We supply machine builders, and several of them want a robot arm that they can build into their loading and assembly cells. I'd like you to design a six-axis collaborative arm for that: just the arm, since they have their own control cabinet. Plan on 3,000 a year. It carries 5 kg at the tool flange and reaches 886.5 mm from the shoulder axis to the last joint's axis. Two people have to lift it into a machine, so keep it under 27 kg. Every joint should do at least 200°/s. Every joint needs a full turn each way, except the elbow, where 145° each way is enough. Parts go into fixtures, so it must come back to the same point within ±0.05 mm.

The base bolts upright to their machine beds with four M8 on a 148 mm circle. Two 6 mm dowels sit on the same circle, 10 mm off the centre line. The tool face is ISO 9409-1-50-4-M6. Their grippers plug into an eight-pole M8 socket beside it and need 12 or 24 V at up to 0.7 A, four digital lines and two analogue inputs. The cabinet gives 48 V DC, 200 W on average and 2,000 W for two seconds, and talks CAN.

People work right next to it, so nothing on it may catch a sleeve, and it has to notice when it bumps someone. If the power goes, it must hold its load, and a fitter must still be able to move a joint by hand. It gets dust and splashes, so IP54. Our customers can't send a whole arm back when one drive dies. Their fitter should change it in the machine with hand tools.

# The design

**What the shoulder and wrist must carry**

The worst case is the arm level at full stretch. With the wrist bent, the tool face can lie 408 + 376 + √(102.5² + 94²) = 923 mm from the shoulder axis, so the payload asks 5 × 9.81 × 0.923 = 45 N m there. The moving links, an estimated 16.5 kg centred 0.4 m out, add 16.5 × 9.81 × 0.4 = 65 N m. That makes about 110 N m. At the first wrist joint the tool face lies up to √(102.5² + 94²) = 139 mm out, so the payload asks 6.8 N m. With the last joint and the flange it is about 8.5 N m.

A repeatability of 0.05 mm at 886.5 mm is 0.19 arcmin at the base joint, where gravity takes up no play.

**Choices that shape the arm**

| Question | Option | Result |
|---|---|---|
| Joint sizes | six large | three wrist joints 3.5 kg heavier each: about 34 kg, and 84 N m more at the shoulder. Out |
| | six small | 34 N m peak, and the payload alone asks 45 of the shoulder. Out |
| | three large, three small | **chosen**: 9,000 of each a year, two kinds of spare |
| Reducer | planetary, 3 arcmin play | 0.77 mm at full reach. Out |
| | strain wave | **chosen**: practically no play, hollow middle |
| Wires | outside the joints | two turns round a 118 mm barrel need about 740 mm of loose cable, which catches sleeves. Out |
| | along each axis, twisting | **chosen**: no slip ring |
| Brake | friction disc on the motor | with linings of the same size, a ring magnet must pull about 60 N off the disc, and lengthens the joint |
| | sprung pin into a toothed star | **chosen**: a 2.4 W solenoid at the side; the arm sags a little before it catches |
| Joining links | bolts outside the rim | a 116 mm neck grows to about 130 mm, with heads to catch on. Out |
| | keyhole slots under the seam | **chosen** |

**Six T-shaped joints in two sizes**

Each joint is a T: the output leaves one end of the barrel, a cap closes the other, and the branch joins the link on its other side. The upper arm is 408 mm between axes and the forearm 376 mm; the wrist adds 102.5 mm. The forearm lies beside the upper arm. Folded flat, the wrist axis would come 408 − 376 = 32 mm from the shoulder axis, inside the 59 mm radius of the shoulder housing. The elbow is therefore held to ±162°. Near that limit the control must still keep the wrist off the shoulder's cap.

| | Large (J1 to J3) | Small (J4 to J6) |
|---|---|---|
| Needed, static | 110 N m | 8.5 N m |
| Joint, rated / peak | 133 / 207 N m | 14 / 34 N m |
| Ratio | 121 | 101 |
| Motor torque at rated load, before losses | 133/121 = 1.10 of 1.6 N m | 14/101 = 0.14 of 0.3 N m |
| Speed | 4,500 rpm × 6/121 = 223°/s | 4,000 rpm × 6/101 = 237°/s |

A crossed roller bearing at each output takes the tilting load. Its moment rating has still to be confirmed with the supplier. In a large joint four 4 mm dowels at 16.5 mm radius share the gear cup's torque with its screws. Alone at peak they would see 207,000/(4 × 16.5 × 12.6) = 250 MPa, which hardened pins bear.

**Keeping the gear true in a cast shell**

A turned gear housing centres both the outer race and the circular spline, with 0.005 mm play a side at the spline. The motor housing is centred on the same spline. The casting only gives the gear housing a bed with 0.2 mm play a side, so it does not centre the spline. Its web, which lies between race and gear housing, must be milled parallel on both faces.

**Couplings a fitter can open**

Ten hexagon screws stand in each socket. The next piece passes over their heads, twists 11° and is tightened through the seam, which leaves 5.5 mm for the spanner at a large joint and 4.5 mm at a small one, but 3.3 mm at the forearm's two ends. A headless radial screw in a notch fixes the angle. It lies at least 0.3 mm under the surface, where a pan head would stand up to 2.4 mm proud and catch a sleeve. Ten M4 at 3.2 N m clamp with about 4 kN each; at a friction of 0.15 they hold 10 × 4,000 × 0.15 × 0.0495 = 297 N m against 207.

**A brake that gives before the gear does**

A pin stopping the motor dead would overload the gear, so the star slips between two dry linings. In a large joint the torque is 100 N × 0.4 × 2 faces × 19.25 mm = 1.54 N m, or 186 N m at the output: above the 110 to be held and below the gear's 207. Each stack is run in and shimmed to slip at 182 to 194 N m, the small ones at 22 to 26 N m. With the cap off, a knob on the pin frees the joint. Someone must carry the arm first, or it drops.

**Wires through a full turn**

Power and CAN run from board to board through a cable tube on each axis. A full turn over 138 mm twists them by 2,610° a metre, and over the wrist's 103 mm by 3,500°. Loose AWG22 bears 2,990 and AWG26 3,950, so each pole is split into three or four fine wires. They are clamped only at the trunk's ends. Encoders on the motor shaft and on the cable tube sit between the rear plate and the drive board.

**Arm tubes and seams**

The upper arm tube is 88 mm across with a 3 mm wall, 2.7 mm where its ends are bored. Peak torque gives 207,000/14,970 = 14 MPa there, about three times that beside the dowel holes, so strength is no issue. The payload bends this tube by about 0.12 mm at the tool (35.3 N m over 242 mm, with a lever of 719 mm).

Eight seams carry rubber V-rings, the two upper arm couplings have boots under split collars, and each cap sits on a foam gasket.

**Pieces, materials and processes**

| Pieces | Material | Process, and what it asks |
|---|---|---|
| Joint housings | A380 | die-cast at 9,000 a size; drafted ribs, seats milled |
| Elbow bend | A356 | gravity die-cast; its curved hollow needs a sand core |
| Base, tool flange and ring, arm end flanges | 6061-T6 | turned, with holes, keyholes and the base's socket block milled |
| Gear and motor housings, rear plates | 6061-T6 | turned, so that the centring seats are true |
| Output flanges | 7075-T6 | turned, milled, anodised |
| Motor shafts, cable tubes, clamp rings | 42CrMo4 | turned; shafts and tubes hardened and ground for bearings and seals |
| Tube flanges | stainless 303 | turned |
| Arm tubes | 6063-T6 | extruded, sawn, ends bored |
| Heat blocks | 6063-T6 | sawn from an extruded section |
| Caps, collar halves | PC-ABS | injection moulded, with draft |
| Cover rings; wire bushes | acetal; TPE | injection moulded, slit to go on late |
| V-rings, boots | NBR | compression moulded |
| Brake stars; preload rings | spring steel; DC01 | stamped |
| Bright seam bands | stainless 301 | laser-cut strip, rolled |
| Gaskets | foam | die-cut |
| Boards | FR4 | etched, reflowed |

Motors, gear sets, bearings, seals, solenoids, encoder rings, sockets and screws are bought.

**Building it and changing a joint**

Each joint is built on the bench. The gear housing goes into the shell, then race and cup, then the spline, which meshes with the round cup in view. The motor with its wave generator slides in last. Output flange, cable tube, encoders, brake solenoid and boards follow. The arm is then built from the base outward, and each trunk is led into the next piece before the coupling closes. The closed V-rings and boots wait on housing and tube meanwhile; they are drawn into place last, with the collars and caps.

To change a joint, the fitter supports the arm beyond it, cuts the cable ties, unplugs the trunks and opens the two couplings, the outer one first. At J1 the trunk stays in the base, and at J6 in the tool flange, so its power plug must come off the wires to let them through the guide bush. The arm then needs calibrating again.

**Check against the brief**

| Target | Verdict |
|---|---|
| 5 kg at the flange | met on static torque with the load centred at the tool face: 110 of 133 N m, 8.5 of 14 N m; a gripper's overhang, the bearing rating, the gear's life and the motors' heat in the closed joints still to be checked |
| Reach 886.5 mm | met: 408 + 376 + 102.5 |
| Under 27 kg | met: 24 kg |
| 200°/s | met: 223 and 237°/s; slower beside people |
| Full turn; elbow 145° | met joint by joint: ±360°; ±162°; the bed and the arm's own links rule out some poses |
| ±0.05 mm | to be tested |
| Base and tool faces | met: four 8.5 mm holes for M8 on 148 mm, two 6 mm dowel holes on the same circle, 10 mm off the centre line; four M6 on 50 mm, a 6 mm dowel hole and a 63 mm spigot |
| Tool supply 0.7 A, six signals | met: 12 or 24 V, rated 0.8 A; four digital, two analogue |
| 48 V, 200 W average, 2,000 W peak | 48 V and CAN met; the control must plan moves within the power limits; to be tested |
| Nothing to catch a sleeve | missed at the two sockets: the arm's cables run inside and the radial screws are headless, but the tool socket stands 9.5 mm proud and the base socket 16.5 mm; each needs a smooth surround, for which the plugs' sizes and the finger room to turn them have still to be worked out |
| Notices a bump | to be tested; the circuits' safety level is not yet shown |
| Holds without power, moves by hand | holding met by calculation for an arm at rest; missed for one cut off in motion, as the stored charge that lets each drive short its motor and delay its pin has still to be worked out; freeing a joint means taking its cap off, and the force to turn it by hand is to be tested |
| IP54 | to be tested |
| Drive changed on site | possible with hand tools; time to be tested |
| 3,000 a year | processes chosen for it; not costed |

Weak spots, all open until the change or test named is done:
- The star has four lobes, so a joint can turn 90/121 = 0.74° before the pin catches. That is 12 mm at the tool from the shoulder alone, and over 20 mm with elbow and wrist. It can pinch a hand, so at a power cut each drive must short its motor's windings to slow the drop; the force left is to be measured.
- Brake torque depends on dry friction. Below about 0.24 the loaded shoulder would slip. At each start the control therefore pushes each motor against its dropped pin until the star bears more than the load to be held, counting the weight that already hangs on it, and stops if the star slips.
- A pin dropped at top speed puts an estimated 1,250 MPa into star strip of 1,400 MPa. This needs a test. A broken star drops the arm, so the pin must wait until the shorted motor has slowed or a time limit is up, also when the watchdog takes over from a stalled processor. The 12 V for gates and solenoid goes off when the bus falls under 40.6 V, so shorting and waiting both need stored charge; how much, and for how long, has to be worked out. How hard the short brakes must be checked too: a large motor's peak is 4 × 121 = 484 N m at the joint, and the gear bears 207.
- At a full turn the wires use nearly 90 % of the twist they bear, and no hard stop protects them; each drive must remember its turn. A joint turned by hand without power can lose count, so a stop, or a counter that runs on unpowered, has still to be worked out.
- Bumps are felt through motor current, without torque sensors, so gear friction blurs them. Beside people the control limits the speed to keep bumps within ISO/TS 15066. The limit is set from measured bumps, and until then nobody works beside the moving arm. Speed limit and bump sensing are safety functions, for which ISO 10218-1 generally asks performance level d; the circuits that reach it must be worked out before release.

Not yet in the model that follows:
- Needed before release: shorted windings and delayed pin, with the stored charge for both; a watchdog that also shorts and waits, where it now shuts the bridge and drops the pin at once; the surrounds of both sockets; the stop or unpowered turn counter; the safety circuits for speed limit and bump sensing.

design.py (build123d, millimetres) builds the pieces and their assembly, and ends with product, the parts list, where each made piece names the folder of its shop programs. Its other words: bodies: what moves as one, the first standing still; joins: how the copies of a body hold; joints: a tree, each at 0 in the pose drawn; holds_by: the pair that keeps a setting, or hand, or load; couples: gears, screws, belts and cables; order: each copy with the way it comes from, and how far; show: about six seconds of the product at work; stands: false if it is held, hung or bolted down; mounted: what a wall, door or bench holds; yearly: how many are made in a year; spec: the ratings, loads, sizes and flows of such a product; drives: what moves each axis; tools: tool points with their payload; unit: two parts of one bought reducer or screw; harnesses: wires and cables with their ends, holds and runs, cut to length. Part 1 of 3:

FILE: design.py
"""Six-axis collaborative arm: 5 kg payload, 886.5 mm reach, six T-shaped joint modules in two sizes."""
import functools
import math
from dataclasses import dataclass

from build123d import *


# ---------------------------------------------------------------- axes
SHOULDER_HEIGHT = 122
SHOULDER_OFFSET = 140.5
UPPER_ARM = 408
ELBOW_OFFSET = 121.5
FOREARM = 376
WRIST_OFFSET = 102.5
TOOL_REACH = 94
POSE = (0, 44, -98.5, -35.5, 26.5, 55)  # J1 to J6, from the arm standing straight up
TRAVEL = (360, 360, 162, 360, 360, 360)  # to each side of that upright pose; no hard stops: each drive stores its turn and keeps these limits

# ---------------------------------------------------------------- fits and standards
FIT = 0.02  # play of a pilot, a side
CLOSE = 0.005  # H6/h5 play of the seats that centre the gear and its shaft, a side
JOURNAL = 0.005  # k5 oversize under a ball bearing, a side
BOND = 0.1  # epoxy line in the arm tubes; a stator has half of it
RELIEF = (1.1, 0.25)  # width and depth of the groove at a ground shoulder
LEAD = 0.5  # lead-in chamfer
BREAK = 0.3  # small lead-in chamfer
DRAFT = 1
DRILL_POINT = 140
PITCH = {2: 0.4, 2.5: 0.45, 3: 0.5, 4: 0.7, 6: 1, 8: 1.25}  # ISO 261 coarse
CLEARANCE = {2: 2.4, 2.5: 2.9, 3: 3.4, 4: 4.5, 6: 6.6}  # ISO 273 medium
CAP_HEAD = {2: (3.8, 1.5), 2.5: (4.5, 2), 3: (5.5, 2.5), 4: (7, 3), 6: (10, 5)}  # ISO 4762: head, key
HEX_HEAD = {3: (5.5, 2), 4: (7, 2.8)}  # ISO 4017: flats, height
PAN_HEAD = {2: (4, 1.6), 2.5: (5, 2.1), 3: (5.6, 2.4)}  # ISO 7045: head, height
SUNK_HEAD = 2.24  # ISO 10642: head over thread diameter
CAP_WASHER, EARTH_WASHER = (3.2, 7, 0.5), (4.3, 8, 0.5)  # nylon, DIN 6798: bore, outside, fitted height
CAPTIVE_WASHER = 0.5  # ISO 7092, hardened, two thread diameters across
CIRCLIP_PLAY = 0.1  # in the width of its groove

# ---------------------------------------------------------------- joint modules
# In a module z runs along the axis toward the cap and x along the branch; the origin is where the two meet.
SLANT = 13  # of the cap's seam
RIM_BEAD = (0.8, 5)  # flare and height of the housing's rim
CAP_FLARE = 2
GASKET, GASKET_SQUEEZED, CAP_GAP = 3, 2, 0.2  # closed-cell foam; the posts set its squeeze
RECESS = 5  # depth of a coupling's socket
COUPLING_ANGLES = [side * a for side in (1, -1) for a in range(30, 151, 30)]
TWIST = 11  # from a screw's seat to its keyhole
CLOCK_SCREW, CLOCK_DEPTH, CLOCK_SINK = (3, 6), 3, 0.3  # the headless radial screw, its distance from the rim, and how far it lies inside the neck's surface
NOTCH = (3.2, 4)  # width and depth of its notch in the flange
COVER_LEDGE, SEAM_PLAY = 1, 0.2  # a cover ring lies with its ledge on the flange's back
COVER_SLIT, SLIT_LEAN = 1.2, 5  # its slit: width at the foot, and lean of the flanks, along which the mould shuts
COVER_GRIP = 0.15  # it is moulded so much under size, and grips the flange's rim
BAND_STRETCH, BAND_FOOT = 0.01, 0.4  # the whole section of a rubber band is moulded under size; width of its foot
SEAL_WALL, LIP_ROOT, LIP_TIP = 0.9, 1, 0.3  # of the rubber seals: wall, and a lip's width at its root and at its edge
LIP_LEAN, LIP_PRESS = 35, 0.6  # a seam's lip leans outward by this angle as moulded, and is bent back so far
BRIGHT_STRIP, BRIGHT_OPEN, BRIGHT_GRIP = 0.5, 1, 25  # a bright band: thickness, angle of its gap, angle it is rolled further than it sits
PILOT = 1.5  # depth of the pilots on race and rear plate
CASE_SINK, CASE_PLAY = 3, 0.2  # depth of the gear housing's bed in the shell, and its play there
RACE_PILOT, SPLINE_PILOT = 3, 2.5  # the outer race's spigot and the circular spline reach so far into the gear housing
MOTOR_FOOT = 20  # length of the motor housing's foot, which is flush with the gear housing
CUP_WALL, MESH_GAP = 0.5, 0.2  # gear teeth and the cam's oval are left plain
CLAMP_RELIEF = 0.8  # chamfer that keeps the clamp ring off the cup's diaphragm
BEARING_LIP, BEARING_WALL, END_PLAY = 2, 2.5, 0.05  # round the front bearing, which locates the shaft both ways
DOWEL, DOWEL_ANGLE = (3, 8), 22.5
TUBE_FLANGE, TUBE_SINK, TUBE_HUB = 2.5, 4.5, 5  # thickness, depth of its recess, length of its hub
TUBE_SCREW = (2, 6)
SEAL_LEAD_ANGLE = 20  # of the cable tube's end, over which its seal goes on
# A wave spring squeezes the brake's star between two dry linings (friction 0.4), which are bonded to rings that are keyed to the shaft.
# Each stack is run in on the bench, and its shim (0 to 1, in tenths of 4 % each) is picked so that the star slips at 1.5 to 1.6 N m (large)
# or 0.22 to 0.26 N m (small): 182 to 194 and 22 to 26 N m at the joint, which has to hold 110 and 8.5, and whose gear bears 207 and 34.
BRAKE_COLLAR, BRAKE_SHIM, PRELOAD_RING, LINING = 1, 0.5, 1, 0.5  # thicknesses
BRAKE_LOBES, LOBE_TIP, LOBE_FLANK, LOBE_CORNER = 4, 2.5, 20, 1  # count, width, angle, radius
STAR_PLAY, STAMPED_PLAY, KEYWAY = 0.05, 0.1, 2.5  # keyway: radius
BRAKE_STROKE, PIN_GAP, NOSE_GAP = 3, 0.6, 1  # gaps over the star
PIN_TAIL, PIN_KNOB = 1, (2, 22, 25)  # lifted by hand with the cap off; knob: radius, from, to above the rear plate
WAVE_WASHER, HUB_RISE = 0.6, 2.5
SHAFT_RISE, TUBE_RISE = 6, 11  # ends of the shaft and of the cable tube above the rear plate
RING_LIP, SET_SCREW = (1, 0.6), (2, 3)  # an encoder ring lies on that end with a lip, and a set screw holds it
ENCODER_SPACER, BOARD_SPACER = (2, 9), (2.5, 15)  # thread, length
DISC_SENSOR, DISC_GAP = 1.05, 0.75  # height of the optical sensor under the encoder board, and its gap to the code disc
CODE_DISC = ENCODER_SPACER[1] - DISC_SENSOR - DISC_GAP - SHAFT_RISE - RING_LIP[1]  # thickness of that disc on its hub
STUD = 4  # male end of posts and spacers
BOARD, THIN_BOARD = 1.6, 1
POWER_SOCKET = (1.7, 8.43, 2.5)  # Molex Nano-Fit, keyed and latched: peg, its distance ahead of the pins, pitch
SOLENOID_LENGTH, SOLENOID_EARS, BRAKE_SCREW = 12, (6, 1.5), (2.5, 6)  # ears: width, thickness
ENCODER_ANGLE, LEAD_ANGLE, SOLENOID_ANGLE = 90, 210, 330  # round the rear plate
WIRE_WAY = 11  # width of the channels for trunk and motor leads
LEAD_NOTCH, RELEASE_SLOT = (9, 5), 5.5  # in the drive board: width and depth for the leads, width for the brake's knob
HEAT_LENGTH, HEAT_TOP, HEAT_FOOT, HEAT_STEP = (1, 19), (-46, -12.5), (-41.5, -25), 8  # block under a large bridge: x, y, y, height of the foot
HEAT_SCREW, HEAT_SPOTS, GAP_PAD = (3, 16), ((14.5, -29), (14.5, -37.5)), (1.2, 1)  # pad: free and squeezed
CAP_SCREW, CAP_FLOOR = (3, 8), 1.5
BUSH = (1.2, 4, 1)  # flange thickness, shank length, flange overhang
BUSH_GRIP, BUSH_BARB, BUSH_SLIT = 0.1, 0.4, 0.8  # the slit lets it onto the laid wires
BUSH_NECK, BUSH_FLARE, BUSH_KEY = (2.7, 3), 0.5, 0.8  # neck: radius, height; the bore widens below it; key: radius
CABLE_TIE = (2.5, 0.9, 4, 3)  # width, thickness, and width and height of its head
SLOTS, POLES, AIR_GAP = 18, 16, 0.5


class Module:
    """What follows from a module's named sizes."""

    def __init__(j):
        j.face = -j.out - RECESS  # of the output flange
        j.web_top = j.web + j.web_wall
        j.waist = j.case - 0.5  # of the motor housing
        j.cup_seat = j.race_top - PILOT
        j.gear = j.floor - j.gear_width
        j.split = j.gear + SPLINE_PILOT  # the motor housing stands here on the gear housing
        j.shaft_end = j.floor - 2
        j.front_seat = j.floor + j.seal[2] + j.front_clip[1]
        j.stack = (j.floor_top + 0.5 + j.end_turns, j.floor_top + 0.5 + j.end_turns + j.stack_length)
        j.front_hub = j.stack[0] - 0.5
        j.spring_seat = j.stack[1] + BRAKE_COLLAR
        j.lower_ring = j.spring_seat + BRAKE_SHIM + j.brake_spring[1]
        j.star = j.lower_ring + PRELOAD_RING + LINING
        j.keyway_end, j.brake_top = j.lower_ring - 1, j.star + j.star_sheet
        j.upper_ring = j.brake_top + LINING
        j.plate_top = j.plate + j.bearing[2] - 0.5
        j.shaft_top = j.plate_top + SHAFT_RISE
        j.clip = j.shaft_top - 1.2 - j.tube_clip[1] - CIRCLIP_PLAY
        j.tube_seat = j.clip - j.tube_bearing[2]
        j.tube_seal_seat = j.tube_seat - 0.5 - j.tube_seal[2]
        j.tube_end = j.face + TUBE_SINK - TUBE_FLANGE
        j.tube_top = j.plate_top + TUBE_RISE
        j.brake_leads = j.pin_circle + j.solenoid - 1.5  # where they leave the solenoid's back
        j.board = j.plate_top + BOARD_SPACER[1]
        j.edge_bush = j.board_rim - 2.3  # in an open notch of the drive board
        j.post_top = j.plate_top + j.post_length
        j.gap = j.out + j.end  # under the seam band


class Large(Module):
    """J1 to J3. Radii unless named otherwise; a circle of screws or dowels is (count, diameter, length, radius, first angle),
    a circlip is (diameter of its groove, thickness, width)."""

    name = "Large"
    ratio, rated, peak, speed, amps = 121, 133, 207, 223, 15  # amps: in the motor, at the joint's rated torque
    barrel, neck, blend = 59, 58, 5
    out, branch, end = 70.5, 70, -63  # next piece's rim, own branch's rim, end of the barrel
    crease, cuff = (4, 26), (3.5, 0.4)  # nearest and farthest from that end; length and step of the plain band at that end
    seam, top = 45.5, 78
    cap_bead, cap_edge, cap_wall = ((0, 0), (7, 0.3), (11, 3)), 5, 2.8  # bead: heights over the seam, and insets from its rim
    posts, post_length = (4, 49, 45), 26  # count, radius, first angle
    room, case, web, web_wall, web_bore = 54.5, 52, -44, 5, 42.75
    pilot, play, flange, keyhole = 55, 0.06, 7, 8.5
    cover_wall, cover_top = 1.6, 4
    coupling, coupling_circle = (4, 16), 49.5  # tightened to 3.2 N m with an open-ended torque spanner
    rib, spoke, rib_draft, rib_rings, window = 3, 7, 1, (15, 41), (12, -8, 38)  # window: width, from, to
    race, race_width, race_spigot, inner_race, hub, race_top = 53.5, 14, 39.5, 35, -60, -40.5
    race_screws, tie_screws, flange_screws = (6, 4, 25, 46, 15), (6, 4, 55, 46, 45), (8, 6, 16, 28, 0)
    cup, boss, boss_height, spline, gear_width = 32, 20, 5, 42.5, 10  # strain wave size 25
    cup_screws, spline_screws, cam_screws = (8, 6, 20, 15, 0), (12, 4, 16, 37.5, 0), (4, 3, 12, 11.75, 45)  # class 12.9
    cup_dowels, clamp_ring = (4, 4, 10, 16.5, 22.5), 4  # ring: thickness
    ledge = (33, 7)  # under the circular spline: bore, thickness
    floor, floor_top, case_top, plate, plate_room, plate_rim = -5, 6, 37, 40.5, 24, 53.5
    plate_screws, spacers = (4, 3, 16, 47, 15), (3, 45, 25)
    stator, stator_bore, stack_length, end_turns = 44, 26, 17, 4
    bearing, seal, front_clip = (30, 42, 7), (30, 42, 4), (43.2, 1.5, 2.3)  # 6806 and its seal: bore, outside, width; ring SB 42
    tube_bearing, tube_seal, tube_clip = (15, 24, 5), (15, 21, 3), (24.7, 1.2, 1.75)  # 6802-2Z, ring SB 24
    shaft_bore, rotor_seat, collar, brake_seat, keyway = 8.25, 17, 20.5, 16, 15.3
    brake_ring, brake_tip, lobe_root, star_sheet = 22, 33.5, 30, 1.5
    brake_clip, brake_spring, shim = (30.8, 1.5, 2.3), (5.5, 3, 100), 22.5  # ring SW 32; wave spring: free, fitted, newtons
    pin_circle, pin, solenoid, solenoid_nose = 32.5, 2.5, 8, 8
    tube, tube_bore, tube_lead, tube_hub, tube_flange, tube_circle = 7.5, 6, 0.8, 10, 16.5, 13.5
    bush_bore = 1.7  # grips trunks of 3.7 and 4.2 across
    guide = (10, 12, 7, 15, 1)  # flanged bush in the tube's end: bore, outside, length, flange and its thickness
    output_ring, motor_ring = 11.5, 22
    board_rim, ways, outlet = 51, 4, "+48V"  # ways: pins a pole in the power sockets; outlet: the net on the board's socket J2
    # Connectors, all on top of the drive board: x, y, and the way they face. J1 and J3 take power and CAN from the edge, J2 and J4
    # from the middle; J5 is for the motor, J6 for the encoders and J7 for the brake
    plugs = {"J1": (16, 1.5, 0), "J2": (-25, 21, 320), "J3": (34, 13, 0), "J4": (9, 13, 0), "J5": (-5, -29, 180), "J6": (0, 38.5, 90), "J7": (29, -27, 0)}


class Small(Module):
    """J4 to J6."""

    name = "Small"
    ratio, rated, peak, speed, amps = 101, 14, 34, 237, 2.3
    barrel, neck, blend = 38.5, 37.5, 4
    out, branch, end = 51, 51.5, -45.5
    crease, cuff = (3, 17), None
    seam, top = 30.5, 62
    cap_bead, cap_edge, cap_wall = ((0, 0), (3, 0.2), (3.6, 1.1), (6, 1.3), (7, 3)), 3, 2
    posts, post_length = (3, 31, 60), 25
    room, case, web, web_wall, web_bore = 35.5, 32, -34, 4, 25.25
    pilot, play, flange, keyhole = 34.5, 0.04, 6, 6.7
    cover_wall, cover_top = 1.2, 2.5
    coupling, coupling_circle = (3, 12), 30  # 1.3 N m
    rib, spoke, rib_draft, rib_rings, window = 2, 6.5, 2, (10, 24.5), (8, 1, 23)
    race, race_width, race_spigot, inner_race, hub, race_top = 32, 10, 23, 22, -45, -30.5
    race_screws, tie_screws, flange_screws = (4, 3, 20, 28.5, 22.5), (4, 3, 40, 28.5, 67.5), (8, 3, 12, 17.5, 0)
    cup, boss, boss_height, spline, gear_width = 18, 11.5, 2.5, 25, 6  # strain wave size 14
    cup_screws, spline_screws, cam_screws = (6, 4, 12, 8.5, 0), (8, 3, 10, 22, 0), (4, 2, 8, 6.5, 45)
    cup_dowels, clamp_ring = (3, 3, 8, 9, 30), 2
    ledge = (18.75, 5)
    floor, floor_top, case_top, plate, plate_room, plate_rim = -8.5, 0, 25, 26.5, 16, 34
    plate_screws, spacers = (3, 3, 12, 28.5, 22), (3, 28.5, 44)
    stator, stator_bore, stack_length, end_turns = 25, 15, 12, 3.5
    bearing, seal, front_clip = (17, 26, 5), (17, 26, 3), (26.8, 1.2, 1.75)  # 6803, ring SB 26
    tube_bearing, tube_seal, tube_clip = (8, 14, 4), (8, 12, 3), (14.4, 1, 1.3)  # MR148, ring SB 14
    shaft_bore, rotor_seat, collar, brake_seat, keyway = 4.5, 9.75, 13, 10, 9.2
    brake_ring, brake_tip, lobe_root, star_sheet = 14, 22.5, 15, 1
    brake_clip, brake_spring, shim = (19.2, 1.2, 1.75), (4.8, 2.3, 25), 14  # ring SW 20
    pin_circle, pin, solenoid, solenoid_nose = 21.5, 1.5, 5.5, 6
    tube, tube_bore, tube_lead, tube_hub, tube_flange, tube_circle = 4, 3, 0.5, 5.75, 11, 8.5
    bush_bore = 1.3  # grips a trunk of 2.9 across
    guide = (5, 6, 5, 10, 0.5)
    output_ring, motor_ring = 7.5, 13.5
    board_rim, ways, outlet = 34, 3, "VOUT"
    plugs = {"J1": (2.5, 10.5, 340), "J2": (-19, 22.5, 310), "J3": (25, 12.5, 0), "J4": (13, -3.5, 0), "J5": (-13, -17, 180), "J6": (0, 21.5, 90), "J7": (20.5, -19.5, 0)}


LARGE, SMALL = Large(), Small()
MODULES = (LARGE, LARGE, LARGE, SMALL, SMALL, SMALL)
CAP_GROOVES, GROOVE_FIRST, GROOVE_PITCH, GROOVE = 7, 16, 5.5, (2.2, 0.8)  # to each side on a large cap; width, depth
FACET, FACET_ANGLE = 24, 14  # the small cap falls away beyond this distance from its middle
SCREW_WELL = 3.7  # radius of the wells for the cap screws

# ---------------------------------------------------------------- links
BASE_RADIUS, BASE_FLANGE, BASE_NECK = 85, 22, 60
BASE_HEIGHT = SHOULDER_HEIGHT - LARGE.out
BASE_CIRCLE, BASE_BOLT, BASE_SPOT = 74, 8.5, (18, 2)  # spot faces for ISO 7089 M8 washers
BASE_DOWEL, BASE_DOWEL_OFFSET = 6, 10
BLOCK_WIDTH, BLOCK_HEIGHT, BLOCK_END, BLOCK_BLEND = 40, 42, 82.5, 8
BASE_ROOM, BASE_FLOOR = 43, 11
EARTH_SCREW, EARTH_AT, EARTH_LUG = (4, 8), (-5, 24), 0.8  # a serrated washer under the lug bites through the anodising
CLIP_SCREW, CLIP_AT, CLIP = (4, 8), (-27, -8), (1.95, 1.2, 9)  # clip: bore radius, wall, width
SOCKET_HEIGHT, SOCKET_THREAD = 23.5, (20, 1.5, 10)  # diameter, pitch, length
SOCKET_NECK, SOCKET_RING = (13, 4.5), (16.5, 12)  # radius, length
UPPER_TUBE, UPPER_WALL = 44, 3  # wall
UPPER_NECK, UPPER_SHELF, UPPER_SHOULDER = 43, (52.5, 8), 13  # end flange under the collar
SPIGOT, SPIGOT_WALL, SKIM = 25, 3, 0.3  # bonded into the tubes, whose ends are bored true
ARM_DOWEL, ARM_DOWEL_IN = (4, 8), 8  # two flush dowels clock each spigot before its bond cures, so far from the tube's end; painted over
COLLAR = ((58, 2), (57.2, 8), (54, 16.5), (48, 23.5), (46, 29.5))  # radius, height
COLLAR_INSIDE = ((56.3, 2), (55.5, 7.7), (52.4, 15.7), (46.4, 22.6), (44.2, 29.5))
BOOT_GRIP, BOOT_HOOK = (0.5, 1.2, 2.5), (1.7, 1)  # on the shelf: under size, wall, height; under it: reach, thickness
BOOT_SKIRT, BOOT_LIP = (55.1, 1.3, 3.2), (56.9, 0.6)  # bore, from, to; radius of the tip, and how far the rim bends it back
GARTER, GARTER_GROOVE, GARTER_BITE = 1.2, (1.8, 0.3), 0.1  # spring round the boot's neck: coil; width and depth of its groove
COLLAR_SCREW, COLLAR_CIRCLE, COLLAR_ANGLE, COLLAR_FLOOR = (2.5, 6), 49.5, 80, 1.8
FORE_TUBE, FORE_WALL = 37.5, 4  # wall
FORE_NECK, FORE_BORE, FORE_SEAT = 25, 19, 0.7  # end ring under the bright band
BEND_REACH, BEND_STRAIGHT = 67, (7, 5)  # from J3 to the small rim; plain lengths at the two ends
BEND_RISE = ELBOW_OFFSET - LARGE.out
BEND_WALL, BEND_BORES, BEND_LANDS = 5, (44, 25), (20, 17)
TOOL_RING, TOOL_RING_BORE = 11.5, 22.5
TOOL_LENGTH = TOOL_REACH - SMALL.out
TOOL_SPIGOT, TOOL_RECESS = (31.5, 7), (15.75, 8)  # ISO 9409-1-50-4-M6: radius, length
TOOL_CIRCLE, TOOL_THREAD, TOOL_DOWEL, TOOL_DEPTH = 25, 6, 6, 6  # ISO 9409-1-50-4-M6
TOOL_ROOM, TOOL_LEDGE, TOOL_WELL = 26, 26, (18.5, 31)
TOOL_SCREW, TOOL_SCREW_ANGLES = (3, 12), [side * a for side in (1, -1) for a in range(15, 136, 30)]
TOOL_BOARD_SCREWS = (3, 2, 5, 22, 0)
TOOL_CLIP, TOOL_CLIP_REACH, CLIP_SPACER = (1.4, 0.8, 5), 4.5, (2, 6)  # on a spacer that takes the place of the second screw
TOOL_SOCKET_DEPTH, TOOL_SOCKET_TIP, TOOL_SOCKET, TOOL_SOCKET_THREAD = 18.5, 47, 5, (8, 1, 8)
TOOL_SOCKET_SEAT = SMALL.neck - 0.5
TOOL_PLUGS = {"J1": (13, 6, 0), "J2": (11, -11, 90), "J3": (-10, 0, 180)}  # power, CAN, socket
TOOL_LEADS = (("GND", "white"), ("VTOOL", "brown"), ("IO2", "green"), ("IO3", "yellow"), ("IO0", "grey"), ("AI1", "pink"), ("IO1", "blue"), ("AI0", "red"))
ENCODER_NETS = ("+3V3", "GND", "CS", "SCK", "MISO", "MOSI", "ENC_A", "ENC_B", "ENC_Z")


# ================================================================ features
def tan(angle):
    return math.tan(math.radians(angle))


def polar(radius, angle):
    return radius * math.cos(math.radians(angle)), radius * math.sin(math.radians(angle))


def ring_of(count, radius, first=0):
    return [polar(radius, first + k * 360 / count) for k in range(count)]


def spots(screws):
    count, _, _, radius, first = screws
    return ring_of(count, radius, first)


def chamfered(corners):
    """A closed outline from corners (r, z), or (r, z, chamfer)."""
    outline = []
    for k, corner in enumerate(corners):
        here = Vector(corner[:2])
        beside = (corners[k - 1], corners[(k + 1) % len(corners)])
        points = [here + (Vector(p[:2]) - here).normalized() * corner[2] for p in beside] if len(corner) == 3 else [here]
        outline += [(p.X, p.Y) for p in points]
    return outline


def turned(corners, mode=Mode.ADD, on=Plane.XY):
    """Revolves an outline about the z axis of a plane."""
    with BuildSketch(Plane(on.origin, on.x_dir, -on.y_dir)) as section:
        Polygon(*chamfered(corners), align=None)
    revolve(section.sketch, Axis(on.origin, on.z_dir), mode=mode)


def sleeve(inner, outer, low, high):
    return [(inner, low), (outer, low), (outer, high), (inner, high)]


def disc(radius, low, high, mode=Mode.ADD, on=Plane.XY, at=((0, 0),)):
    with BuildSketch(on.offset(low)) as circles:
        with Locations(*at):
            Circle(radius)
    extrude(circles.sketch, amount=high - low, mode=mode)


@dataclass
class Holes:
    """Like holes that start at height z of a plane and run up (way 1) or down (-1)."""

    name: str
    at: list
    z: float
    way: int
    d: float
    depth: float  # of the thread, or of the full diameter
    tapped: bool = False
    through: bool = False
    reamed: bool = False
    counterbore: tuple = None  # diameter, depth
    countersink: float = 0
    fine: float = 0
    beyond: float = 0  # drilled depth, where the core hole runs on past the thread
    on: Plane = None

    def __post_init__(h):
        h.on = h.on or Plane.XY
        h.pitch = (h.fine or PITCH[h.d]) if h.tapped else 0
        h.core = round(h.d - h.pitch, 2)
        h.drilled = h.beyond or h.depth + (0 if h.through else 2 * h.pitch + h.reamed)
        h.along = h.on.z_dir * h.way
        h.mouths = [h.on.from_local_coords((x, y, h.z)) for x, y in h.at]

    def threads(h):
        return [{"male": False, "d": h.d, "pitch": h.pitch, "from": list(p), "to": list(p + h.along * h.depth)} for p in h.mouths if h.tapped]


def tapped_for(name, screws, z, way, grip, **more):
    """The threads for a screw circle whose screws first pass through grip."""
    _, d, length, _, _ = screws
    return Holes(name, spots(screws), z, way, d, length - grip + 2 * PITCH[d], tapped=True, **more)


def clear_for(name, screws, z, way, depth, **more):
    return Holes(name, spots(screws), z, way, CLEARANCE[screws[1]], depth, through=True, **more)


def drill(*patterns):
    for h in patterns:
        mouth = [(h.d / 2, 0)]
        if h.counterbore:
            mouth = [(h.counterbore[0] / 2, 0), (h.counterbore[0] / 2, h.counterbore[1]), (h.d / 2, h.counterbore[1])]
        if h.countersink:
            mouth = [(h.countersink / 2, 0), (h.d / 2, (h.countersink - h.d) / 2)]
        core = h.core / 2 - 0.1 * h.reamed
        foot = [(core, h.depth), (core, h.drilled)] if h.drilled > h.depth else []
        point = 0 if h.through else core / tan(DRILL_POINT / 2)
        with BuildPart(mode=Mode.PRIVATE) as hole:
            turned([(0, 0), *mouth, (h.d / 2, h.depth), *foot, (0, h.drilled + point)])
        add([Plane(p, h.on.y_dir, h.along).location * hole.part for p in h.mouths], mode=Mode.SUBTRACT)


# ---------------------------------------------------------------- keyhole coupling
# A coupling's plane lies in the socket's rim: z points out of the socket, x to the radial screw.
def socket_outline(j):
    return [(0, -RECESS), (j.pilot, -RECESS), (j.pilot, -LEAD), (j.pilot + LEAD, 0), (0, 0)]


def socket_holes(j, on, outside=None, plate=None):
    """Threads for the ten hexagon screws and for the radial screw."""
    d, length = j.coupling
    sunk = (outside or j.neck) - j.neck
    wall = j.neck - j.pilot + sunk
    return [Holes("coupling threads", [polar(j.coupling_circle, a) for a in COUPLING_ANGLES], -RECESS, -1, d,
                  plate or length - j.flange + 2 * PITCH[d], tapped=True, through=bool(plate), on=on),
            Holes("radial screw", [(-CLOCK_DEPTH, 0)], j.neck + sunk, -1, CLOCK_SCREW[0], wall + 0.2, tapped=True, through=True,
                  on=Plane(on.origin, on.z_dir, on.x_dir))]


def keyholes(j, face):
    return Holes("keyholes", [polar(j.coupling_circle, a + TWIST) for a in COUPLING_ANGLES], face, 1, j.keyhole, j.flange, through=True)


def cut_keyholes(j, face):
    """Ten slots with a hole for the screw's head at one end, and the notch for the radial screw."""
    with BuildSketch(Plane.XY.offset(face)) as slots:
        for angle in COUPLING_ANGLES:
            with BuildLine(mode=Mode.PRIVATE) as track:
                CenterArc((0, 0), j.coupling_circle, angle, TWIST)
            SlotArc(track.wire(), CLEARANCE[j.coupling[0]])
        with Locations((j.pilot, 0)):
            SlotOverall(2 * NOTCH[1], NOTCH[0])
    extrude(slots.sketch, amount=j.flange, dir=(0, 0, 1), mode=Mode.SUBTRACT)
    drill(keyholes(j, face))


# ================================================================ housing, cap, gasket
def branch_plane(j):
    return Plane((j.branch, 0, 0), (0, 0, 1), (1, 0, 0))


def seam_plane(j, rise=0):
    x, z = polar(1, SLANT)
    return Plane((0, 0, j.seam + rise), (x, 0, z), (-z, 0, x))


def oval(j, rise, radius):
    """Where a cylinder about the axis meets the slanted seam."""
    with BuildSketch(seam_plane(j, rise)) as outline:
        Ellipse(radius / polar(1, SLANT)[0], radius, rotation=180)
    return outline.sketch


@functools.cache
def housing_skin(j, stock=0):
    """The T from outside: barrel and branch blended, a bead at the rim, a saddle-shaped step near the output."""
    sag, reach = j.barrel / 4, 1.2 * j.barrel
    low = j.end + j.crease[0] - sag
    rise = j.end + j.crease[1] - low
    middle = low + (j.barrel ** 2 + rise ** 2) / (2 * rise)
    with BuildPart() as step:
        turned(sleeve(j.neck, j.barrel + j.blend, j.end - 5, j.end + j.crease[1] + 4))
        if j.cuff:
            length, swell = j.cuff
            turned([(0, j.end + length), (j.neck + swell, j.end + length, 2 * swell), (j.neck + swell, 0), (0, 0)], Mode.SUBTRACT)
        with BuildSketch(Plane.XZ):
            with BuildLine():
                arc = ThreePointArc((-reach, low + 1.5 * sag), (0, low), (reach, low + 1.5 * sag))
                Polyline(arc @ 1, (reach, middle), (-reach, middle), arc @ 0)
            make_face()
        revolve(axis=Axis((0, 0, middle), (1, 0, 0)), mode=Mode.SUBTRACT)
        disc(j.neck + 0.5, 0, j.branch, Mode.SUBTRACT, Plane.YZ)
    with BuildPart() as skin:
        Cylinder(j.barrel, 4 * j.barrel, rotation=(0, 0, 180))
        disc(j.neck, -j.branch, stock, on=branch_plane(j))
        fillet([e for e in skin.edges() if e.geom_type not in (GeomType.LINE, GeomType.CIRCLE)], j.blend)
        flare, height = RIM_BEAD
        loft([oval(j, -height - 1, j.barrel - 0.3), oval(j, -height / 2, j.barrel + flare), oval(j, 2, j.barrel + flare)], ruled=True)
        split(bisect_by=Plane.XY.offset(j.end - stock), keep=Keep.TOP)
        split(bisect_by=seam_plane(j, stock), keep=Keep.BOTTOM)
        add(step.part, mode=Mode.SUBTRACT)
    return skin.part


def housing_room(j, stock=0):
    """The cored room on the cap's side, with the bed for the gear housing."""
    wall = lambda z: (j.room + (z - j.seam) * tan(DRAFT), z)
    ledge = j.web_top + CASE_SINK
    lip = (j.case - stock, ledge, LEAD + stock)
    return [(0, j.web_top + stock), (j.case - 1.2 * stock, j.web_top + stock), lip, (*wall(ledge), LEAD), wall(j.top + 20), (0, j.top + 20)]


def housing_mouth(j):
    """The seat of the output bearing and the bore of the web."""
    return [(0, j.end), (j.race + LEAD, j.end), (j.race, j.end + LEAD), (j.race, j.web), (j.web_bore, j.web), (j.web_bore, j.web_top), (0, j.web_top)]


@functools.cache
def housing_pockets(j):
    """The hollows between the ribs of the branch, down to the barrel's wall, and the window for the wires."""
    face = Plane((j.branch - RECESS + 1, 0, 0), (0, 0, 1), (-1, 0, 0))
    hub, ring = j.rib_rings
    width, start, stop = j.window
    with BuildSketch() as cells:
        for inner, outer, rib in ((hub + j.rib / 2, ring - j.rib / 2, j.rib), (ring + j.rib / 2, j.pilot - 1, j.spoke)):
            with BuildSketch(mode=Mode.PRIVATE) as row:
                Circle(outer)
                Circle(inner, mode=Mode.SUBTRACT)
                for angle in range(0, 180, 30):
                    Rectangle(2 * j.neck, rib if angle in COUPLING_ANGLES else j.rib, angle, mode=Mode.SUBTRACT)
                fillet(row.vertices(), 0.6 * j.rib)
            add(row.sketch)
    with BuildSketch() as middle:
        Circle(hub - j.rib / 2)
    with BuildSketch() as channel:
        with Locations((stop / 2, 0)):
            RectangleRounded(stop, width + 1, width / 3)
    floor = lambda cell: math.sqrt(j.barrel ** 2 - max(-cell.bounding_box().min.Y, cell.bounding_box().max.Y) ** 2)
    with BuildPart() as pockets:
        add([extrude(cell, amount=face.origin.X - floor(cell) + 1, taper=j.rib_draft, mode=Mode.PRIVATE) for cell in cells.faces() + middle.faces() + channel.faces()])
        disc(j.barrel, -j.barrel, j.barrel, Mode.SUBTRACT, Plane((0, 0, face.origin.X), (0, 0, 1), (1, 0, 0)))
        with BuildSketch():
            with Locations(((start + stop - 1) / 2, 0)):
                RectangleRounded(stop - 1 - start, width, width / 3)
        extrude(amount=face.origin.X - j.case, taper=DRAFT)
    return face.location * pockets.part


def race_holes(j, z, depth):
    """Race screws and tie screws take turns on one circle."""
    count, d, _, radius, first = j.race_screws
    return Holes("race and tie screws", ring_of(2 * count, radius, first), z, 1, CLEARANCE[d], depth, through=True)


def housing_holes(j):
    return [race_holes(j, j.web, j.web_wall), *socket_holes(j, branch_plane(j))]


def housing(j):
    skin, pockets = housing_skin(j), housing_pockets(j)
    with BuildPart() as part:
        add(skin)
        turned(housing_room(j), Mode.SUBTRACT, Plane.XY.rotated((0, 0, 180)))
        turned(housing_mouth(j), Mode.SUBTRACT)
        turned(socket_outline(j), Mode.SUBTRACT, branch_plane(j))
        drill(*housing_holes(j))
        add(pockets, mode=Mode.SUBTRACT)
    return part.part


def make_large_housing():
    return housing(LARGE)


def make_small_housing():
    return housing(SMALL)


def cap_dome(j, wall=0):
    """The drum of a cap, or with a wall the room inside it."""
    radius = lambda z: j.barrel - wall - (z - j.seam) * tan(DRAFT)
    top = j.top - wall
    with BuildPart() as dome:
        turned([(0, 0), (radius(0), 0), (radius(top), top), (0, top)])
        if j is SMALL:
            with BuildSketch(Plane.YZ):
                Polygon((FACET, top), (2 * FACET, top - FACET * tan(FACET_ANGLE)), (2 * FACET, top), align=None)
                mirror(about=Plane.YZ)
            extrude(amount=j.barrel, both=True, mode=Mode.SUBTRACT)
        side = dome.faces().filter_by(GeomType.CONE)[0]
        fillet([e for e in side.edges() if e.bounding_box().min.Z > j.seam], max(j.cap_edge - wall, 1))
    return dome.part


@functools.cache
def cap_outside(j):
    dome = cap_dome(j)
    with BuildPart() as part:
        add(dome)
        rim = j.barrel + CAP_FLARE
        loft([oval(j, rise, rim - inset) for rise, inset in j.cap_bead], ruled=True)
        split(bisect_by=seam_plane(j, CAP_GAP), keep=Keep.TOP)
        with BuildSketch(Plane.XY.offset(j.post_top + CAP_FLOOR)):
            with PolarLocations(j.posts[1], j.posts[0], j.posts[2]):
                if j is LARGE:
                    Circle(SCREW_WELL)
                else:
                    with Locations((SCREW_WELL * 1.5, 0)):
                        SlotOverall(5 * SCREW_WELL, 2 * SCREW_WELL)
        extrude(amount=6, taper=-3 * DRAFT, mode=Mode.SUBTRACT)
        if j is LARGE:
            width, depth = GROOVE
            with BuildSketch(Plane.XZ):
                with Locations(*[(side * (GROOVE_FIRST + k * GROOVE_PITCH), j.top) for side in (1, -1) for k in range(CAP_GROOVES)]):
                    Trapezoid(width + depth / 2, 2 * depth, 75, rotation=180)
            extrude(amount=j.barrel, both=True, mode=Mode.SUBTRACT)
    return part.part


@functools.cache
def cap_room(j):
    """The inside of a cap, with a pad for each post, the screw holes and the gasket's rebate."""
    dome = cap_dome(j, j.cap_wall)
    pad = SCREW_WELL + CAP_FLOOR
    with BuildPart() as room:
        add(dome)
        with BuildSketch(Plane.XY.offset(j.post_top)):
            with PolarLocations(j.posts[1] + pad, j.posts[0], j.posts[2]):
                SlotOverall(4 * pad, 2 * pad)
        extrude(amount=8, taper=-3 * DRAFT, mode=Mode.SUBTRACT)
        disc(CLEARANCE[CAP_SCREW[0]] / 2, j.post_top, j.post_top + CAP_FLOOR, at=ring_of(*j.posts))
        extrude(oval(j, GASKET_SQUEEZED, j.barrel + 1), amount=GASKET, dir=(0, 0, -1))
    return room.part


def cap(j):
    outside, room = cap_outside(j), cap_room(j)
    with BuildPart() as part:
        add(outside)
        add(room, mode=Mode.SUBTRACT)
    return part.part


def make_large_cap():
    return cap(LARGE)


def make_small_cap():
    return cap(SMALL)


def gasket_ovals(j):
    return [(radius / polar(1, SLANT)[0], radius) for radius in (j.barrel + 0.7, j.room + 0.4)]


def gasket(j):
    outer, inner = gasket_ovals(j)
    with BuildPart() as part:
        with BuildSketch():
            Ellipse(*outer)
            Ellipse(*inner, mode=Mode.SUBTRACT)
        extrude(amount=GASKET)
    return part.part


def make_large_gasket():
    return gasket(LARGE)


def make_small_gasket():
    return gasket(SMALL)


# ================================================================ inside a module
def turned_piece(outline, *holes):
    with BuildPart() as part:
        turned(outline)
        drill(*holes)
    return part.part


def circlip_groove(clip, seat, low):
    """Its four corners, upward from the seat and back to it."""
    root, high = clip[0] / 2, low + clip[1] + CIRCLIP_PLAY
    return [(seat, low), (root, low), (root, high), (seat, high)]


def gear_housing_outline(j):
    """It centres the outer race at one end and the circular spline at the other, so that cup and spline mesh before the motor comes."""
    outer, seat, (bore, ledge) = j.case - CASE_PLAY, j.spline + CLOSE, j.ledge
    return [(seat, j.web_top, LEAD), (outer, j.web_top, LEAD), (outer, j.split, BREAK), (seat, j.split, BREAK), (seat, j.gear),
            (bore, j.gear, BREAK), (bore, j.gear - ledge, LEAD), (seat, j.gear - ledge)]


def gear_housing_holes(j):
    return [tapped_for("race threads", j.race_screws, j.web_top, 1, j.race_width + j.web_wall),
            clear_for("tie screws", j.tie_screws, j.split, -1, j.split - j.web_top),
            Holes("spline threads", spots(j.spline_screws), j.gear, -1, j.spline_screws[1], j.ledge[1], tapped=True, through=True)]


def make_large_gear_housing():
    return turned_piece(gear_housing_outline(LARGE), *gear_housing_holes(LARGE))


def make_small_gear_housing():
    return turned_piece(gear_housing_outline(SMALL), *gear_housing_holes(SMALL))


def motor_housing_outline(j):
    """It is centred on the circular spline; the front bearing's seat is bored with that pilot."""
    outer, bed, seat, shoulder = j.waist - CLOSE, j.stator + BOND / 2, j.bearing[1] / 2 + CLOSE, j.front_seat + j.bearing[2] + END_PLAY
    foot, land = j.case - CASE_PLAY, j.split + MOTOR_FOOT
    return [(j.spline + CLOSE, j.split, BREAK), (foot, j.split, BREAK), (foot, land), (outer, land + LEAD), (outer, j.case_top, BREAK), (bed, j.case_top, LEAD),
            (bed, j.stack[0]), (j.stator - 1, j.stack[0]), (j.stator - 1, j.front_hub), (seat - BEARING_LIP, j.front_hub), (seat - BEARING_LIP, shoulder),
            (seat, shoulder), *circlip_groove(j.front_clip, seat, j.floor + j.seal[2])[::-1], (seat, j.floor, LEAD), (j.spline + CLOSE, j.floor)]


def end_turn_room(j):
    return sleeve(j.bearing[1] / 2 + BEARING_WALL, j.stator - 1, j.floor_top, j.front_hub)


def spline_screw_room(j):
    return sleeve(j.cup, j.spline - 0.1, j.floor, j.floor + j.spline_screws[1] + 0.5)


def motor_housing_holes(j):
    return [tapped_for("tie threads", j.tie_screws, j.split, 1, j.split - j.web + j.race_width),
            tapped_for("rear plate threads", j.plate_screws, j.case_top, -1, j.plate_top - j.case_top)]


def wire_ways(j):
    """Angle, radius of the round end's centre, and floor: the trunk's channel and the slot for the motor's leads."""
    return [(0, j.stator + 1.5 + WIRE_WAY / 2, max(j.window[1], j.floor + 7)), (LEAD_ANGLE, j.stator + 1.5, j.stack[1] - 1)]


def cut_wire_ways(j, high):
    for angle, centre, floor in wire_ways(j):
        with BuildSketch(Plane.XY.offset(floor)) as way:
            with PolarLocations(centre + WIRE_WAY / 2, 1, angle):
                SlotCenterToCenter(WIRE_WAY, WIRE_WAY)
        extrude(way.sketch, amount=high - floor, mode=Mode.SUBTRACT)


def motor_housing(j):
    with BuildPart() as part:
        turned(motor_housing_outline(j))
        turned(end_turn_room(j), Mode.SUBTRACT)
        turned(spline_screw_room(j), Mode.SUBTRACT)
        cut_wire_ways(j, j.case_top)
        drill(*motor_housing_holes(j))
    return part.part


def make_large_motor_housing():
    return motor_housing(LARGE)


def make_small_motor_housing():
    return motor_housing(SMALL)


def rear_plate_outline(j):
    """The rear bearing slides in its seat, under the wave washer."""
    seat, lip, hub = j.bearing[1] / 2 + FIT / 2, j.plate + j.bearing[2] + WAVE_WASHER, j.plate_top + HUB_RISE
    return [(j.waist, j.case_top - PILOT, BREAK), (j.plate_rim, j.case_top - PILOT, BREAK), (j.plate_rim, j.plate_top, BREAK),
            (seat + 2.5, j.plate_top), (seat + 2.5, hub, LEAD), (seat - 2.5, hub), (seat - 2.5, lip),
            (seat, lip), (seat, j.plate, BREAK), (j.plate_room, j.plate), (j.plate_room, j.case_top, BREAK), (j.waist, j.case_top)]


def spacer_spots(j):
    return ring_of(*j.spacers)


def encoder_spots(j, turn=ENCODER_ANGLE):
    """The encoder board's two screws; turn=0 gives them on the board itself."""
    return [tuple(Vector(j.motor_ring + 5.5, side * 9.5).rotate(Axis.Z, turn))[:2] for side in (1, -1)]


def ear_spots(j, centre=0, turn=0):
    """The solenoid's two screws."""
    return [tuple(Vector(centre, side * (j.solenoid + SOLENOID_EARS[0] / 2)).rotate(Axis.Z, turn))[:2] for side in (1, -1)]


def rear_plate_holes(j):
    threads = (("post threads", ring_of(*j.posts), CAP_SCREW[0]), ("board spacer threads", spacer_spots(j), BOARD_SPACER[0]),
               ("encoder spacer threads", encoder_spots(j), ENCODER_SPACER[0]), ("solenoid threads", ear_spots(j, j.pin_circle, SOLENOID_ANGLE), BRAKE_SCREW[0]),
               *[("heat block threads", HEAT_SPOTS, HEAT_SCREW[0])] * (j is LARGE))
    thick = j.plate_top - j.case_top
    return [clear_for("plate screws", j.plate_screws, j.plate_top, -1, thick),
            Holes("solenoid seat", [polar(j.pin_circle, SOLENOID_ANGLE)], j.plate_top, -1, j.solenoid_nose, thick, through=True, reamed=True),
            *[Holes(name, at, j.plate_top, -1, d, thick + PILOT * (name == "post threads"), tapped=True, through=True) for name, at, d in threads]]


def rear_plate(j):
    with BuildPart() as part:
        turned(rear_plate_outline(j))
        cut_wire_ways(j, j.plate_top)
        drill(*rear_plate_holes(j))
    return part.part


def make_large_rear_plate():
    return rear_plate(LARGE)


def make_small_rear_plate():
    return rear_plate(SMALL)


def brake_groove(j):
    return circlip_groove(j.brake_clip, j.brake_seat, j.upper_ring + PRELOAD_RING - CIRCLIP_PLAY)


def shaft_reliefs(j):
    """Root radius of the grooves at the two bearing shoulders, and where each begins and ends."""
    (width, depth), shoulder = RELIEF, j.front_seat + j.bearing[2]
    return j.bearing[0] / 2 - depth, (shoulder - width, shoulder), (j.plate, j.plate + width)


def motor_shaft_outline(j, stock=0):
    """The rotor is bonded against one side of the collar, and the brake's spring stands on the other."""
    journal, seat, seal = j.bearing[0] / 2 + JOURNAL + stock, j.tube_bearing[1] / 2 - JOURNAL, j.tube_seal[1] / 2
    root, front, rear = shaft_reliefs(j)
    return [(j.shaft_bore, j.shaft_end, BREAK), (journal, j.shaft_end, LEAD + stock), (journal, front[0]), (root, front[0]), (root, front[1]), (j.rotor_seat, front[1], BREAK),
            (j.rotor_seat, j.stack[1]), (j.collar, j.stack[1]), (j.collar, j.spring_seat), (j.brake_seat, j.spring_seat), *brake_groove(j),
            (j.brake_seat, rear[0], BREAK), (root, rear[0]), (root, rear[1]), (journal, rear[1]), (journal, j.shaft_top, BREAK + stock),
            (seat, j.shaft_top, BREAK), *circlip_groove(j.tube_clip, seat, j.clip)[::-1],
            (seat, j.tube_seat), (seal, j.tube_seat), (seal, j.tube_seal_seat), (j.shaft_bore, j.tube_seal_seat)]


def motor_shaft_holes(j):
    return [tapped_for("cam threads", j.cam_screws, j.shaft_end, 1, j.shaft_end - j.gear)]


def keyway_spots(j):
    """Two narrow round keyways leave the star a seat nearly all round."""
    return ring_of(2, j.keyway + KEYWAY)


def motor_shaft(j):
    with BuildPart() as part:
        turned(motor_shaft_outline(j))
        disc(KEYWAY, j.keyway_end, j.plate, Mode.SUBTRACT, at=keyway_spots(j))
        drill(*motor_shaft_holes(j))
    return part.part


def make_large_motor_shaft():
    return motor_shaft(LARGE)


def make_small_motor_shaft():
    return motor_shaft(SMALL)


def brake_ring(j):
    """Only this light star is stopped dead by the pin. Its lobes widen so that they and the ring spring as a whole: from top speed
    the large one sees 3.5 kN and 1250 MPa, the small one 1050 MPa, in strip that springs back from 1400."""
    with BuildPart() as part:
        with BuildSketch() as star:
            Circle(j.brake_ring)
            length = j.brake_tip - j.brake_seat
            with PolarLocations(j.brake_tip - length / 2, BRAKE_LOBES):
                Trapezoid(LOBE_TIP + 2 * length * tan(LOBE_FLANK), length, 90 - LOBE_FLANK, rotation=-90)
            fillet(star.vertices().sort_by_distance((0, 0, 0))[:2 * BRAKE_LOBES], j.lobe_root)
            fillet(star.vertices().sort_by_distance((0, 0, 0))[-2 * BRAKE_LOBES:], LOBE_CORNER)
            Circle(j.brake_seat + STAR_PLAY, mode=Mode.SUBTRACT)
        extrude(amount=j.star_sheet)
    return part.part


def make_large_brake_ring():
    return brake_ring(LARGE)


def make_small_brake_ring():
    return brake_ring(SMALL)


def preload_ring(j):
    with BuildSketch() as bore:
        Circle(j.brake_seat + STAMPED_PLAY)
        with Locations(*keyway_spots(j)):
            Circle(KEYWAY - STAMPED_PLAY / 2, mode=Mode.SUBTRACT)
    with BuildPart() as part:
        disc(j.brake_ring, 0, PRELOAD_RING)
        extrude(bore.sketch, amount=PRELOAD_RING, mode=Mode.SUBTRACT)
    return part.part


def make_large_preload_ring():
    return preload_ring(LARGE)


def make_small_preload_ring():
    return preload_ring(SMALL)


def clamp_ring_outline(j):
    """It takes the heads of the cup's screws, bears on the boss alone, and covers the dowels."""
    bore, rim = j.tube + 1.5, j.cup_screws[3] + CAP_HEAD[j.cup_screws[1]][0] / 2
    return [(bore, 0, BREAK), (rim, 0, CLAMP_RELIEF), (rim, j.clamp_ring), (bore, j.clamp_ring)]


def clamp_ring_holes(j):
    return [clear_for("cup screws", j.cup_screws, 0, 1, j.clamp_ring)]


def make_large_clamp_ring():
    return turned_piece(clamp_ring_outline(LARGE), *clamp_ring_holes(LARGE))


def make_small_clamp_ring():
    return turned_piece(clamp_ring_outline(SMALL), *clamp_ring_holes(SMALL))


def output_flange_outline(j):
    back, bore = j.face + j.flange, j.tube_hub + 0.25
    return [(j.tube_flange, j.face, LEAD), (j.pilot - j.play, j.face, LEAD), (j.pilot - j.play, back, BREAK), (j.inner_race, back),
            (j.inner_race, j.hub, BREAK), (j.boss - FIT, j.hub), (j.boss - FIT, j.hub + PILOT - 0.2, BREAK),
            (bore, j.hub + PILOT - 0.2), (bore, j.face + TUBE_SINK, BREAK), (j.tube_flange, j.face + TUBE_SINK)]


def washer_track(j):
    """The coupling's washers lie sunk in the flange's back, so that the spanner has the whole gap."""
    back = j.face + j.flange
    return sleeve(j.coupling_circle - j.keyhole / 2 - 0.15, j.coupling_circle + j.keyhole / 2 + 0.15, back - CAPTIVE_WASHER, back)


def tube_screws(j):
    return 6, *TUBE_SCREW, j.tube_circle, 0


def output_flange_holes(j):
    d, depth = j.flange_screws[1], j.hub - j.face
    return [clear_for("flange screws", j.flange_screws, j.face, 1, depth, counterbore=(CAP_HEAD[d][0] + 1, d + 0.5)),
            Holes("dowel", [polar(j.flange_screws[3], DOWEL_ANGLE)], j.hub, -1, DOWEL[0] + FIT, DOWEL[1] / 2 + 1, reamed=True),
            tapped_for("tube flange threads", tube_screws(j), j.face + TUBE_SINK, 1, TUBE_FLANGE)]

def output_flange(j):
    with BuildPart() as part:
        turned(output_flange_outline(j))
        turned(washer_track(j), Mode.SUBTRACT)
        cut_keyholes(j, j.face)
        drill(*output_flange_holes(j))
    return part.part


def make_large_output_flange():
    return output_flange(LARGE)


def make_small_output_flange():
    return output_flange(SMALL)


def cable_tube_outline(j, stock=0):
    """The gear's inner seal runs on it, and goes on over the taper at its rear end."""
    outer, taper = j.tube + stock, (j.tube_lead + stock) / tan(SEAL_LEAD_ANGLE)
    return [(j.tube_bore, j.tube_end, BREAK), (outer, j.tube_end, BREAK + stock), (outer, j.tube_top - taper), (j.tube - j.tube_lead, j.tube_top), (j.tube_bore, j.tube_top, 0.2)]


def make_large_cable_tube():
    return turned_piece(cable_tube_outline(LARGE))


def make_small_cable_tube():
    return turned_piece(cable_tube_outline(SMALL))


def tube_flange_outline(j):
    back = j.tube_end + TUBE_FLANGE
    return [(j.tube + FIT, j.tube_end), (j.tube_flange - FIT, j.tube_end), (j.tube_flange - FIT, back, LEAD), (j.tube_hub, back),
            (j.tube_hub, back + TUBE_HUB, BREAK), (j.tube + FIT, back + TUBE_HUB, BREAK)]


def tube_flange_holes(j):
    return [clear_for("screws", tube_screws(j), j.tube_end, 1, TUBE_FLANGE)]


def make_large_tube_flange():
    return turned_piece(tube_flange_outline(LARGE), *tube_flange_holes(LARGE))


def make_small_tube_flange():
    return turned_piece(tube_flange_outline(SMALL), *tube_flange_holes(SMALL))


def bush_bore_outline(bore):
    """From the neck, which grips, down to the flared mouth."""
    flange, shank, _ = BUSH
    return [(bore, flange + BUSH_NECK[1]), (bore + 0.05, flange), (bore + BUSH_FLARE, -shank)]


def wire_bush(hole, bore):
    """A cable tie round its slit neck clamps a trunk. Its barb catches under the drive board, and its key keeps it from turning there."""
    (flange, shank, overhang), (neck, height), seat = BUSH, BUSH_NECK, hole + BUSH_GRIP
    with BuildPart() as part:
        turned([(hole - BUSH_GRIP, -shank), (hole + BUSH_BARB, -BOARD - BREAK), (seat, -BOARD), (seat, 0), (hole + overhang, 0),
                (hole + overhang - 0.1, flange), (neck + 0.05, flange), (neck, flange + height), *bush_bore_outline(bore)])
        with BuildSketch():
            with Locations((-hole, 0)):
                Circle(BUSH_KEY)
        extrude(amount=-BOARD - 2 * BREAK, taper=DRAFT)
        with BuildSketch(Plane.YZ):
            Polygon(*[(side * (BUSH_SLIT / 2 + abs(z) * tan(DRAFT)), z) for side in (1, -1) for z in (-shank, 0, flange + height)[::side]], align=None)
        extrude(amount=hole + overhang, mode=Mode.SUBTRACT)
    return part.part


def make_large_wire_bush():
    return wire_bush(LARGE.tube_bore, LARGE.bush_bore)


def make_small_wire_bush():
    return wire_bush(SMALL.tube_bore, SMALL.bush_bore)


def make_edge_bush():
    return wire_bush(SMALL.tube_bore, LARGE.bush_bore)


def heat_block_outline():
    (outer, inner), (heel, toe), top = HEAT_TOP, HEAT_FOOT, BOARD_SPACER[1] - GAP_PAD[1]
    return [(heel, 0), (toe, 0), (toe, HEAT_STEP), (inner, HEAT_STEP), (inner, top), (outer, top), (outer, HEAT_STEP), (heel, HEAT_STEP)]


def heat_block_holes():
    d, top = HEAT_SCREW[0], BOARD_SPACER[1] - GAP_PAD[1]
    return Holes("screws", HEAT_SPOTS, top, -1, CLEARANCE[d], top, through=True, counterbore=(CAP_HEAD[d][0] + 1, d + 0.5))


def make_heat_block():
    """It leads a large bridge's 5 W into the rear plate; its top reaches out over the code disc and a plate screw."""
    with BuildPart() as part:
        with BuildSketch(Plane.YZ.offset(HEAT_LENGTH[0])):
            Polygon(*heat_block_outline(), align=None)
        extrude(amount=HEAT_LENGTH[1] - HEAT_LENGTH[0])
        drill(heat_block_holes())
    return part.part


def drive_board_outline(j):
    """Open notches pass the posts, the trunk and the leads of motor and encoders; a slot passes the brake's knob and leads."""
    width, depth = LEAD_NOTCH
    with BuildSketch() as outline:
        Circle(j.board_rim)
        with PolarLocations(j.posts[1] + 4, j.posts[0], j.posts[2]):
            SlotCenterToCenter(8, 7.5, mode=Mode.SUBTRACT)
        for angle in (ENCODER_ANGLE, LEAD_ANGLE):
            with PolarLocations(j.board_rim, 1, angle):
                RectangleRounded(2 * depth, width, 2, mode=Mode.SUBTRACT)
        with PolarLocations((j.pin_circle + j.brake_leads) / 2, 1, SOLENOID_ANGLE):
            SlotCenterToCenter(j.brake_leads - j.pin_circle, RELEASE_SLOT, mode=Mode.SUBTRACT)
        for x, hole in ((0, j.tube_bore), (j.edge_bush, SMALL.tube_bore)):
            with Locations((x, 0)):
                Circle(hole, mode=Mode.SUBTRACT)
            with Locations((x - hole, 0)):
                Circle(BUSH_KEY, mode=Mode.SUBTRACT)
    return outline.sketch


def encoder_board_outline(j):
    """It lies over the motor's code disc and beside the output's magnet."""
    inner, outer = j.output_ring - 3, j.motor_ring + 9
    with BuildSketch() as outline:
        with Locations(((inner + outer) / 2, 0)):
            RectangleRounded(outer - inner, 25, 2)
        Circle(j.output_ring + 0.5, mode=Mode.SUBTRACT)
    return outline.sketch


def encoder_plug(j):
    return j.motor_ring + 5, 0, 0


def tool_board_outline():
    with BuildSketch() as outline:
        Circle(TOOL_ROOM - 0.5)
    return outline.sketch


def bare_board(outline, thickness, screws, thread):
    with BuildPart() as part:
        extrude(outline, amount=thickness)
        disc(thread / 2 + 0.1, 0, thickness, Mode.SUBTRACT, at=screws)
    return part.part


def drive_board(j):
    """With the holes for the pegs of its two power sockets."""
    board, (peg, ahead, pitch) = bare_board(drive_board_outline(j), BOARD, spacer_spots(j), BOARD_SPACER[0]), POWER_SOCKET
    with BuildPart() as part:
        add(board)
        for x, y, facing in (j.plugs["J1"], j.plugs["J2"]):
            disc(peg / 2, 0, BOARD, Mode.SUBTRACT, Plane((x, y, 0), polar(1, facing)), [(ahead, side * (j.ways - 1) * pitch / 2) for side in (1, -1)])
    return part.part


def make_large_drive_board():
    return drive_board(LARGE)


def make_small_drive_board():
    return drive_board(SMALL)


def make_large_encoder_board():
    return bare_board(encoder_board_outline(LARGE), THIN_BOARD, encoder_spots(LARGE, 0), ENCODER_SPACER[0])


def make_small_encoder_board():
    return bare_board(encoder_board_outline(SMALL), THIN_BOARD, encoder_spots(SMALL, 0), ENCODER_SPACER[0])


def make_tool_board():
    return bare_board(tool_board_outline(), BOARD, spots(TOOL_BOARD_SCREWS), TOOL_BOARD_SCREWS[1])


# ================================================================ seams, in a coupling's plane
def cover_ring_outline(j):
    """It sits on the corner of the coupled flange and carries the rubber band."""
    bore, back, lean = j.pilot - COVER_GRIP, j.flange - RECESS, j.cover_top * tan(0.6 * DRAFT)
    outer, ledge = bore + j.cover_wall, bore - COVER_LEDGE
    return [(outer, SEAM_PLAY), (outer - lean, j.cover_top), (ledge, j.cover_top), (ledge + lean, back), (bore - lean, back), (bore, SEAM_PLAY)]


def cover_slit(j):
    with BuildSketch(Plane.YZ) as slit:
        with Locations((0, j.gap / 2)):
            Trapezoid(COVER_SLIT + 2 * j.gap * tan(SLIT_LEAN), j.gap, 90 - SLIT_LEAN, rotation=180)
    return slit.sketch


def cover_ring(j):
    with BuildPart() as part:
        turned(cover_ring_outline(j))
        extrude(cover_slit(j), amount=j.barrel, mode=Mode.SUBTRACT)
    return part.part


def make_large_cover_ring():
    return cover_ring(LARGE)


def make_small_cover_ring():
    return cover_ring(SMALL)


def rubber_band_outline(j):
    """The seal of a seam, a V-ring: it grips the cover ring and stands with its foot on the socket's rim, and its greased lip runs on the
    unpainted end face across the gap, with about 5 N. It is drawn as moulded: stretched onto its ring, a small one
    carries the bright band flush with the rims, and fills 63 % of the room under it."""
    bore, outer, under = j.pilot + j.cover_wall, j.neck - BRIGHT_STRIP * (j is SMALL), j.cover_top + SEAM_PLAY
    root, back, top, heel = j.pilot - LIP_ROOT, under + SEAL_WALL, j.gap + LIP_PRESS, (outer - bore - BAND_FOOT) / 2
    lip = lambda radius, z: (radius + (z - back) * tan(LIP_LEAN), z)
    corners = [(bore, 0, heel), (outer, 0, heel), (outer, back, BREAK), (j.pilot, back, BREAK), lip(j.pilot, top - LEAD),
               lip(root + LIP_TIP, top), lip(root, top), (root, back), (root, under), (bore, under)]
    return [(r - BAND_STRETCH * bore, z) for r, z in chamfered(corners)]


def make_rubber_band():
    return turned_piece(rubber_band_outline(LARGE))


def make_small_rubber_band():
    return turned_piece(rubber_band_outline(SMALL))
